Subject: Black 96-well plate for reading from below

Hello,

Our screening labs need a single-use 96-well flat-bottom microplate, black with a clear bottom, for fluorescence reading and microscopy from underneath. We expect to use 2,000,000 a year. Light from 400 nm upward goes in and out through the bottom. Glow in one well must not show in the next, and a drop that falls between wells must not run into a neighbour.

Each well should hold at least 350 µL to the brim and have a clear window of at least 30 mm². Our objectives stay below the plate's foot and focus up to 4 mm above it, through no more than 0.25 mm of clear material. An empty plate should weigh no more than 50 g.

It must fit our ANSI/SLAS equipment:
- footprint 127.76 x 85.48 mm, ±0.25, corners R3.18
- foot flange 2.41 ±0.38 mm high, at least 1.27 mm wide; our nests leave the middle 30 mm of each long side free above it
- body above the flange 122.5 to 124.5 x 80.5 to 82.3 mm, overall height 14.35 ±0.25 mm
- 8 x 12 wells at 9 mm pitch, A1 14.38 mm from the left and 11.24 mm from the back

Robots squeeze opposite sides with up to 20 N, just above the flange when a lid is on. Plates stand in stacks, with at most 1 mm of total sideways play and nothing touching the windows. We close them with adhesive sheets. Staff must see and feel which end is column 1. We also spin plates at 800 x g with 300 µL in every well, standing on the flange in a flat bucket.

They see up to 50 °C, water, buffers, and dilute ethanol and bleach. They are sterilised by irradiation, never autoclaved.

The maker is a plastics moulder. Its tools open in two halves without side slides, it does not cut plastic sheet, and nobody is available to trim parts.

Regards

The designer's answer:

**Black walls, clear floor**

The standards fix the outside and the well grid. I am left with the wells, the floor and whatever holds them up. The loads are a 20 N squeeze low on the sides and the spin. A 41 g plate with 96 x 0.3 g of water weighs 70 g, so at 800 x g it presses on its flange with 0.070 x 9.81 x 800 = 550 N.

A plate moulded in one clear piece would pass light from well to well. I need black walls and a clear floor no thicker than 0.25 mm. Moulding that floor as a second shot fails on flow: 109 mm of length at 0.19 mm is a ratio of over 500, far beyond what polystyrene fills. Gluing a film under a black frame puts adhesive beside 96 samples and adds a joining step at two million a year.

So I mould the black frame directly onto a clear film. Both are polystyrene, so the hot melt softens the film's upper skin and the two freeze as one. Polystyrene bears 50 °C, irradiation, water and the dilute cleaners, and the clear grade passes light from about 340 nm.

The film is a plain 109 x 73 mm rectangle, 0.19 mm thick. It reaches 1.7 mm beyond the outer windows, and neighbouring windows have 2.4 mm of fused land between them. The moulder cuts no sheet, so the film comes die-cut in clean packs.

**Ninety-six separate tubes**

I put the rims at 14.4 mm and the well floor at 3.5 mm, which gives 10.9 mm of depth. The bore needs 1° of draft to release its pin. A window of exactly 30 mm² would then give about 347 µL, just short. I open the floor to 6.58 mm and the mouth to 6.96 mm, which gives 34 mm² and 392 µL.

The simplest frame is a solid black block with 96 holes. Filling the spaces between the wells would add about 25 cm³, or 26 g, and take the plate to some 67 g. It would also leave lumps nearly 6 mm across between every four wells, beside walls of about 2 mm, and these would sink and cool slowly. A flat sheet joining the rims would be light, but a stray drop could run along it.

I make each well a chimney instead. It is 8.2 mm across at the rim, with a 0.62 mm wall that thickens downward to about 0.96 mm. The rims stand 0.8 mm apart, but 4.5 mm where four wells meet, so a drop can fall between them there. Webs join neighbouring tubes but stop 2 mm below the rims. They are about 1.2 mm thick at the top and 1.4 mm at the root.

A 1.2 mm closing plate shuts the spaces at the bottom. It backs the film, keeps light above the film from crossing between wells, and lets the melt run from tube to tube. Everything standing on it has a 0.2 mm chamfer at its root.

Forty ties join the outer tubes to a wall round the field. They rise to the deck and are blended R0.55 at both ends, because the spin pulls hard there.

**A border for robots, stacks and lids**

The border has to reach from the well field out to the standard body. Solid, it would be another lump, so it is a channel open downward: an inner wall, a 1 mm deck and a 1 mm outer wall.

That outer wall is weak alone. If I take a 20 mm strip hanging from the deck, 20 N at 4.5 mm height gives 20 x 8.4 / (20 x 1² / 6) = 50 MPa, and the material breaks near 43. I therefore cross the channel with twenty stays at 18 mm pitch, seven on each long side and three at each end. A 10 mm high strip between two of them sees about 20 x 17 / 8 / 1.67 = 25 MPa.

The flange is 2.5 mm high and hollow to 1.5 mm, so it drops over the plate below. The stays and outer wall stand on that plate's raised edge, and the stays' sloping ends centre it. With the rounded top edge counted, the play is 0.32 mm a side.

The inner wall runs on 1 mm below the well floors as a guard lip. In a stack the lip hangs 1 mm above the rims below and the film 1.8 mm above them.

The deck lies 0.5 mm under the rims, with a raised edge level with them, so a sealing sheet lands on one plane. Two 6.3 mm bevels on the body mark the column 1 end and can key a lid. The flange runs on unbroken beneath them, so nests still find four corners.

In the middle of each long side the flange rises into a grip tab, 22 mm long and 6 mm high. It gives fingers a taller face than the flange alone. Behind it the body wall is left out below 5 mm, so there is no double wall.

**Moulding onto a loose film**

Two million shots of about 10 s take some 5,600 hours, so one cavity is enough. The film lies in a polished pocket of the lower half, held by vacuum. Ninety-six pins from the upper half press on the windows and keep melt off them. Each pin floats on a spring of about 500 N, or 500 / 34 = 15 MPa, to follow the film's thickness.

All faces draw straight: 1° on the walls and 0.5° on the stays. Two valve gates from a hot runner enter small bosses inside the flange's corners at the bevels, far from windows and rims. Nothing needs trimming. Each gate mark sits in a 0.12 mm dimple, clear of the bench. The farthest melt path, with the climb to the deck, is about 140 mm, a ratio near 120 at 1.2 mm, which polystyrene fills.

The moulding shrinks onto the upper pins, so it has to be pushed off from above. Seventy-seven 3 mm ejectors press on the closing plate between the wells and 18 more on the deck, 641 mm² in all.

The order is: lay the film in the pocket, draw the vacuum, close, inject, cool, eject, check for warp and leaks, bag, irradiate.

**Check against the email**

- Well volume: met, 392 µL (at least 350). Window: met, 34 mm² (at least 30).
- Focus height: met, 3.5 mm (up to 4). Clear thickness: met, 0.19 mm (up to 0.25).
- Mass: met, about 41 g of the 50 allowed (some 37.5 cm³ at 1.05 g/cm³, plus 1.6 g of film).
- Footprint, height and well grid: met as drawn, 127.76 x 85.48 mm with R3.18, 14.4 mm, and A1 at 14.38 and 11.24 mm. Shrinkage is about 0.64 mm over the length, so the mould is cut larger and the first plates are measured.
- Flange: met, 2.5 mm high (2.03 to 2.79), and it stands out about 1.4 mm (at least 1.27) beyond the root blend. The tabs stay within the free 30 mm.
- Body: met, 124.2 x 82.0 mm at the flange and 123.8 x 81.6 mm at the top (122.5 to 124.5 x 80.5 to 82.3).
- Stack: met, 0.64 mm total play (up to 1), windows untouched.
- Stray drops: to be tested, since a 10 µL drop is 2.7 mm across and could bridge two rims where they are closest. If one does, the tubes must be slimmer at the rim.
- Sealing plane, column 1 mark: met by shape. The sheet sticks only to rims and edge, so it peels in jerks.
- Light from 400 nm: met by the material, clear from about 340 nm. Glow between wells: to be tested, since the clear film runs on from window to window. Should it show, the film must be thinner.
- Temperature, liquids and irradiation: met by the material, which softens only above 80 °C.
- Grip of 20 N: to be tested, also at 50 °C, where polystyrene is weaker. The worst place is the outer bay of a short end, where 21.5 mm of free wall gives about 32 MPa by the same sum. If it cracks, that bay needs another stay. On the flange alone I would allow only about 18 N, so the jaws must stay above it.
- Spin: to be tested. The film itself is strong enough: 8.4 mm of water at 800 x g is 0.066 MPa, and 0.75 x 0.066 x (3.29 / 0.19)² = 15 MPa of about 43. Its fused edge has yet to prove itself in the test. The frame is closer to its limit. I estimate 26 MPa at the top edge of the corner ties, with higher peaks at sharp edges of the stays' feet. Before release those peaks must be worked out and the edges rounded.
- Tooling and labour: met, with no slides, trimming or sheet cutting.

Two limits come with this layout. Spins above 1000 x g need a pad under the film; doing without one below that hangs on the spin test. Because of the guard lip, that pad, or a heater that is to touch the film, can be 109 x 73 mm at most.

design.py (build123d, millimetres) builds the pieces and their assembly, and ends with product, the parts list, where each made piece names the folder of its shop programs. Its other words: bodies: what moves as one, the first standing still; joins: how the copies of a body hold; order: each copy with the way it comes from, and how far; yearly: how many are made in a year; spec: the ratings, loads, sizes and flows of such a product.

FILE: design.py
"""96-well flat-bottom microplate: a black polystyrene frame moulded onto a clear film."""

from math import sqrt

from build123d import *


WALL, EDGE_R = 1.0, 0.3
DRAFT, RIB_DRAFT = 1.0, 0.5  # degrees

# Flange: SBS plate, ANSI/SLAS 1 and 3
LENGTH, WIDTH, CORNER_R, FLANGE_H = 127.76, 85.48, 3.18, 2.5
TAB_L, TAB_H, TAB_R = 22.0, 6.0, 0.6
SKIRT_WALL, STACK_DEPTH = 1.2, 1.5  # the hollow that goes over the plate below
STACK_L, STACK_W, STACK_LEAD = 124.3, 82.1, 15  # between the ribs that centre it there

# Body, sized at the flange: SBS top, its height to ANSI/SLAS 2
BODY_L, BODY_W, BODY_R, HEIGHT = 124.2, 82.0, 2.2, 14.4
BEVEL, BEVEL_R = 6.3, 1.0
DECK_Z, DECK_INSET = 13.9, 1.2
FIELD_L, FIELD_W, FIELD_R = 109.6, 73.6, 1.0

# Wells 96: ANSI/SLAS 4; the centred grid puts A1 at 14.38 and 11.24
COLUMNS, ROWS, PITCH = 12, 8, 9.0
MOUTH_D, TUBE_D, TIE_T, TIE_R = 6.96, 8.2, 0.7, 0.55
WINDOW_D, WELL_DEPTH, WEB_DROP = 6.58, 10.9, 2.0  # 392 microlitres a well
WEB_T, PLATE_T, ROOT = 1.1, 1.2, 0.2  # webs, closing plate and the chamfer at their roots, sized for a spin

# Underside
FILM_L, FILM_W, FILM_T = 109.0, 73.0, 0.19  # 1.7 of fused land beyond the outer wells
LIP_Z, LIP_FLARE, LIP_SLOPE = 2.5, 0.3, 15  # guard lip round the film
STAY_T, STAY_PITCH, SIDE_STAYS, END_STAYS = 1.0, 18.0, 7, 3
RISE_OUT, RISE_SLOPE, RISE_R = 2.8, 50, 1.5  # where the stays' feet rise to the lip
GATE_INSET, BOSS_D, DIMPLE_D, DIMPLE_DEPTH, DIMPLE_SLOPE = 1.7, 2.0, 1.6, 0.12, 30

# Ejector marks, and the name panel on the deck
MARK_DEPTH = 0.1
SIDE_MARK_D, SIDE_MARK_Y, SIDE_MARKS, CORNER_MARK_X = 2.5, 38.3, 5, 52.5
END_MARK_D, END_MARK_X = 3.0, 57.8
PANEL_L, PANEL_W = 28.0, 4.0
FIELD_MARK_D = 3.0  # on the closing plate, amid every four wells

SPAN_L, SPAN_W = (COLUMNS - 1) * PITCH, (ROWS - 1) * PITCH
FLOOR_Z = HEIGHT - WELL_DEPTH
FILM_Z = FLOOR_Z - FILM_T
PLATE_Z = FLOOR_Z + PLATE_T
CEILING_Z = DECK_Z - WALL
GATES = [(GATE_INSET - LENGTH / 2, side * (WIDTH / 2 - GATE_INSET)) for side in (-1, 1)]


def drafted(outline, start, end, angle=DRAFT, end_r=0):
    """The outline at height start, extruded to height end; it narrows by the angle, and end_r rounds its end."""
    with BuildPart(mode=Mode.PRIVATE) as prism:
        with BuildSketch(Plane.XY.offset(start)):
            add(outline)
        extrude(amount=end - start)
        draft(prism.faces().sort_by(Axis.Z)[1:-1], Plane.XY.offset(start), angle if end > start else -angle)
        if end_r:
            fillet(prism.edges().group_by(Axis.Z)[-1 if end > start else 0], end_r)
    return prism.part


def rectangle(length, width, radius=0, grow=0):
    with BuildSketch(mode=Mode.PRIVATE) as outline:
        Rectangle(length + 2 * grow, width + 2 * grow)
        if radius:
            fillet(outline.vertices(), radius + grow)
    return outline.sketch


def body_outline(inset=0):
    """The bevels at A1 and H1 mark the plate's left end and key a lid."""
    with BuildSketch(mode=Mode.PRIVATE) as outline:
        Rectangle(BODY_L, BODY_W)
        chamfer(outline.vertices().group_by(Axis.X)[0], BEVEL)
        if inset:
            offset(amount=-inset)
        fillet(outline.vertices().group_by(Axis.X)[-1], BODY_R - inset)
        fillet(outline.vertices().sort_by(Axis.X)[:4], BEVEL_R)
    return outline.sketch


def channel(outline, start, end):
    """A hollow from below, less the inner wall and the stays that cross it, with every root rounded."""
    with BuildPart(mode=Mode.PRIVATE) as hollow:
        add(drafted(outline, start, end))
        add(drafted(rectangle(FIELD_L, FIELD_W, FIELD_R, WALL), CEILING_Z, 0), mode=Mode.SUBTRACT)
        with GridLocations(STAY_PITCH, 0, SIDE_STAYS, 1):
            add(drafted(rectangle(STAY_T, WIDTH), CEILING_Z, 0, RIB_DRAFT), mode=Mode.SUBTRACT)
        with GridLocations(0, STAY_PITCH, 1, END_STAYS):
            add(drafted(rectangle(LENGTH, STAY_T), CEILING_Z, 0, RIB_DRAFT), mode=Mode.SUBTRACT)
        fillet(hollow.edges().filter_by_position(Axis.Z, start + EDGE_R, HEIGHT), EDGE_R)
    return hollow.part


def interspaces():
    """The pockets that leave the chimneys, the webs between them and their ties to the inner wall standing."""
    with BuildSketch(mode=Mode.PRIVATE) as spaces:
        Rectangle(FIELD_L, FIELD_W)
        with GridLocations(PITCH, PITCH, COLUMNS, ROWS):
            Circle(TUBE_D / 2, mode=Mode.SUBTRACT)
        with GridLocations(0, PITCH, 1, ROWS):
            Rectangle(SPAN_L, WEB_T, mode=Mode.SUBTRACT)
            Rectangle(FIELD_L, TIE_T, mode=Mode.SUBTRACT)
        with GridLocations(PITCH, 0, COLUMNS, 1):
            Rectangle(WEB_T, SPAN_W, mode=Mode.SUBTRACT)
            Rectangle(TIE_T, FIELD_W, mode=Mode.SUBTRACT)

        # The field's four corners, then the ends of the ties, which are pulled hardest in a spin
        fillet(spaces.vertices().sort_by(lambda v: abs(v.X) + abs(v.Y))[-4:], FIELD_R)
        fillet([v for v in spaces.vertices() if (abs(v.X) > SPAN_L / 2 + WEB_T) != (abs(v.Y) > SPAN_W / 2 + WEB_T)], TIE_R)
    with BuildPart(mode=Mode.PRIVATE) as pockets:
        add([drafted(space, HEIGHT, PLATE_Z) for space in spaces.faces()])
        chamfer(pockets.edges().group_by(Axis.Z)[0], ROOT)
    return pockets.part


def make_film():
    """One window under all the wells; the melt fuses to it round each bore."""
    with BuildPart() as film:
        with BuildSketch(Plane.XY.offset(FILM_Z)):
            Rectangle(FILM_L, FILM_W)
        extrude(amount=FILM_T)
    return film.part


def make_frame():
    tube = drafted(Circle(TUBE_D / 2), HEIGHT, HEIGHT - WEB_DROP, -DRAFT)
    bore = Pos(Z=FLOOR_Z + WELL_DEPTH / 2) * Cone(WINDOW_D / 2, MOUTH_D / 2, WELL_DEPTH)
    boss = drafted(Circle(BOSS_D / 2), 0, STACK_DEPTH + EDGE_R, -DRAFT)
    dimple = drafted(Circle(DIMPLE_D / 2), 0, DIMPLE_DEPTH, DIMPLE_SLOPE)
    with BuildPart() as frame:
        # Flange with its grip tabs; the last fillet runs on round the whole flange
        add(drafted(rectangle(LENGTH, WIDTH, CORNER_R), 0, FLANGE_H))
        add(drafted(rectangle(TAB_L, WIDTH), 0, TAB_H))
        fillet(frame.edges().filter_by(Axis.Y).group_by(Axis.Z)[-1], TAB_R)
        fillet([e for e in frame.edges().filter_by(Axis.Y) if abs(e.center().X) < TAB_L and e.center().Z < TAB_H / 2], TAB_R)
        fillet(frame.edges().filter_by(Axis.X).group_by(Axis.Z)[-1], EDGE_R)

        # Body, blended into flange and tabs, and the deck inside its raised edge
        add(drafted(body_outline(), FLANGE_H, HEIGHT, end_r=EDGE_R))
        fillet([e for e in frame.edges().filter_by(Axis.Y) if abs(e.center().X - BODY_L / 2) < 1e-3], EDGE_R)
        add(drafted(body_outline(DECK_INSET), HEIGHT, DECK_Z), mode=Mode.SUBTRACT)

        # Hollows under the deck, the tabs and the flange; the stays across them take a gripper's squeeze
        add(channel(body_outline(WALL), STACK_DEPTH, CEILING_Z), mode=Mode.SUBTRACT)
        add(channel(rectangle(TAB_L, WIDTH, grow=-SKIRT_WALL), 0, TAB_H - WALL), mode=Mode.SUBTRACT)
        add(channel(rectangle(LENGTH, WIDTH, CORNER_R, -SKIRT_WALL), 0, STACK_DEPTH), mode=Mode.SUBTRACT)

        # Room for the plate below: the stays stand on it, and their sloping ends centre it
        add(drafted(rectangle(STACK_L, STACK_W, BODY_R), STACK_DEPTH, 0, -STACK_LEAD), mode=Mode.SUBTRACT)

        # Gate bosses inside the flange's corners at the bevels; a dimple keeps each gate mark off the bench
        with Locations(GATES):
            add(boss)
            add(dimple, mode=Mode.SUBTRACT)

        # The inner wall ends in the guard lip; inside it the film lies on one flat face
        add(drafted(rectangle(FIELD_L, FIELD_W, grow=RISE_OUT), STACK_DEPTH, LIP_Z, RISE_SLOPE, RISE_R), mode=Mode.SUBTRACT)
        add(drafted(rectangle(FIELD_L, FIELD_W, FIELD_R, LIP_FLARE), LIP_Z, FLOOR_Z, LIP_SLOPE), mode=Mode.SUBTRACT)

        # Ejector marks and name panel
        with BuildSketch(Plane.XY.offset(DECK_Z)):
            with GridLocations(STAY_PITCH, 2 * SIDE_MARK_Y, SIDE_MARKS, 2):
                Circle(SIDE_MARK_D / 2)
            with GridLocations(2 * CORNER_MARK_X, 2 * SIDE_MARK_Y, 2, 2):
                Circle(SIDE_MARK_D / 2)
            with GridLocations(2 * END_MARK_X, 2 * STAY_PITCH, 2, 2):
                Circle(END_MARK_D / 2)
            with Locations((END_MARK_X, 0)):
                Rectangle(PANEL_W, PANEL_L)
        extrude(amount=-MARK_DEPTH, mode=Mode.SUBTRACT)

        # Chimney wells: the webs between them stop below the rims, the ties rise to the deck
        with BuildSketch(Plane.XY.offset(HEIGHT)):
            Rectangle(SPAN_L + TUBE_D / 2, SPAN_W + TUBE_D / 2)
        extrude(amount=-WEB_DROP, mode=Mode.SUBTRACT)
        with GridLocations(PITCH, PITCH, COLUMNS, ROWS):
            add(tube)
            add(bore, mode=Mode.SUBTRACT)
        add(interspaces(), mode=Mode.SUBTRACT)

        # Ejector marks between the wells
        with BuildSketch(Plane.XY.offset(PLATE_Z)):
            with GridLocations(PITCH, PITCH, COLUMNS - 1, ROWS - 1):
                Circle(FIELD_MARK_D / 2)
        extrude(amount=-MARK_DEPTH, mode=Mode.SUBTRACT)
    return frame.part


if __name__ == "__main__":
    assembly = Compound(children=[
        Location() * make_frame(),  # Frame-1
        Location() * make_film(),  # Film-1
    ])


def peel_curve():
    """A sealing sheet sticks to the raised edge and the rims only, so it lets go in jerks, two at each column."""
    edges = 2 * (DECK_INSET - EDGE_R)
    widths = [(0, 0), (DECK_INSET / 2, BODY_W - 2 * BEVEL), (DECK_INSET, edges)]
    for column in range(COLUMNS):
        for x in (-TUBE_D / 2, -MOUTH_D / 2, 0, MOUTH_D / 2, TUBE_D / 2):
            rim = sqrt(TUBE_D**2 - 4 * x**2) - sqrt(max(MOUTH_D**2 - 4 * x**2, 0))
            widths.append(((BODY_L - SPAN_L) / 2 + column * PITCH + x, edges + ROWS * rim))
    widths += [(BODY_L - DECK_INSET, edges), (BODY_L - DECK_INSET / 2, BODY_W - 2 * BODY_R), (BODY_L, 0)]
    return [[round(way, 1), round(PEEL_N_MM * width, 1)] for way, width in widths]


WEIGHT_N, GRIP_N, PEEL_N_MM = 0.4, 26, 0.4
FULL_N, RCF = 0.7, 1000  # 300 microlitres a well, on its flange in a flat bucket; faster spins need a pad under the film
SIDE_GRIP = [0, -BODY_W / 2, (TAB_H + HEIGHT) / 2]
LOW_GRIP_Z = 4.5  # on the wall that a lid leaves bare
TIP_DIP = WELL_DEPTH - 1  # a tip stops short of the film, which dents under about 1 N

product = {
    "name": "96-well flat-bottom microplate, black with clear bottom",
    "yearly": 2_000_000,
    "pieces": {
        "Frame": {"folder": "frame", "material": "PS medical", "finish": "black plastic"},
        # The shop's dies take no polystyrene, so the film comes cut to size, in clean packs, from its extruder
        "Film": {"bought": f"optical polystyrene film {FILM_T} mm, die-cut {FILM_L:g} x {FILM_W:g}", "material": "PS medical", "finish": "clear", "grams": 1.6},
    },
    "bodies": {"plate": ["Frame-1", "Film-1"]},
    "joins": [["Frame-1", "Film-1", "overmould"]],
    "order": [{"put": ["Film-1"]}, {"put": ["Frame-1"], "from": [0, 0, 1], "travel": 20}],  # the frame is not put on but moulded onto the film
    "spec": {
        "size": [LENGTH, WIDTH, HEIGHT],
        "mates": [["Frame-1", "SBS plate"], ["Frame-1", "SBS top"], ["Frame-1", "wells 96"]],
        "wetted": ["Frame-1", "Film-1"],
        "meets": ["water", "ethanol", "bleach"],  # ethanol and bleach only diluted
        "range_c": [-20, 60],
        "rcf": RCF,
        "loads": [{"on": "Frame-1", "newtons": GRIP_N, "way": [0, 1, 0], "at": SIDE_GRIP},
                  {"on": "Frame-1", "newtons": GRIP_N, "way": [0, 1, 0], "at": [1.5 * STAY_PITCH, -BODY_W / 2, LOW_GRIP_Z]},
                  {"on": "Frame-1", "newtons": GRIP_N, "way": [-1, 0, 0], "at": [BODY_L / 2, STAY_PITCH / 2, LOW_GRIP_Z]},
                  {"on": "Frame-1", "newtons": GRIP_N, "way": [0, -1, 0], "at": [0, WIDTH / 2, TAB_H / 2]},
                  {"on": "Frame-1", "newtons": RCF * FULL_N, "way": [0, 0, -1]}],
        "acts": [
            {"act": "lift", "mate": "SBS plate", "grip": "Frame-1", "at": SIDE_GRIP, "by": ["weight"],
             "from": 0, "to": 20, "curve": [[0, 0], [0.1, WEIGHT_N], [20, WEIGHT_N]], "source": "worked"},
            {"act": "plate grip", "mate": "robot gripper", "grip": "Frame-1", "at": SIDE_GRIP, "by": ["stiffness of the side walls and stays"],
             "from": 0, "to": 0.03, "curve": [[0, 0], [0.03, GRIP_N]], "source": "worked"},
            {"act": "plate in nest", "mate": "SBS nest", "grip": "Frame-1", "at": SIDE_GRIP, "by": ["friction of the nest's pusher on the flange"],
             "from": 0, "to": 4, "curve": [[0, 0], [1.5, 5], [2, 2], [3.9, 2], [4, 10]], "source": "estimated within the usual values"},
            {"act": "dip a tip into a well", "mate": "tip 200", "hold": "Frame-1", "at": [PITCH / 2, PITCH / 2, HEIGHT], "by": ["nothing: the tip touches neither bore nor film"],
             "from": 0, "to": TIP_DIP, "curve": [[0, 0], [TIP_DIP, 0]], "source": "worked"},
            {"act": "plate lid", "mate": "SBS lid", "hold": "Frame-1", "at": [0, 0, HEIGHT], "by": ["weight of the lid"],
             "from": 0, "to": 6.5, "curve": [[0, 0], [0.1, 0.15], [6.5, 0.15]], "source": "estimated for a lid of 15 g"},
            {"act": "seal peel", "mate": "sealing sheet", "hold": "Frame-1", "at": [DECK_INSET * 2 / 3 - BODY_L / 2, 0, HEIGHT], "by": ["adhesive"],
             "from": 0, "to": BODY_L, "curve": peel_curve(), "source": "worked from the bonded width, with an estimated peel strength"},
            {"act": "stack on another plate", "mate": "SBS top", "grip": "Frame-1", "at": SIDE_GRIP, "by": ["weight"],
             "from": 0, "to": STACK_DEPTH, "curve": [[0, -WEIGHT_N], [STACK_DEPTH - 0.1, -WEIGHT_N], [STACK_DEPTH, 0]], "source": "worked"},
        ],
    },
}
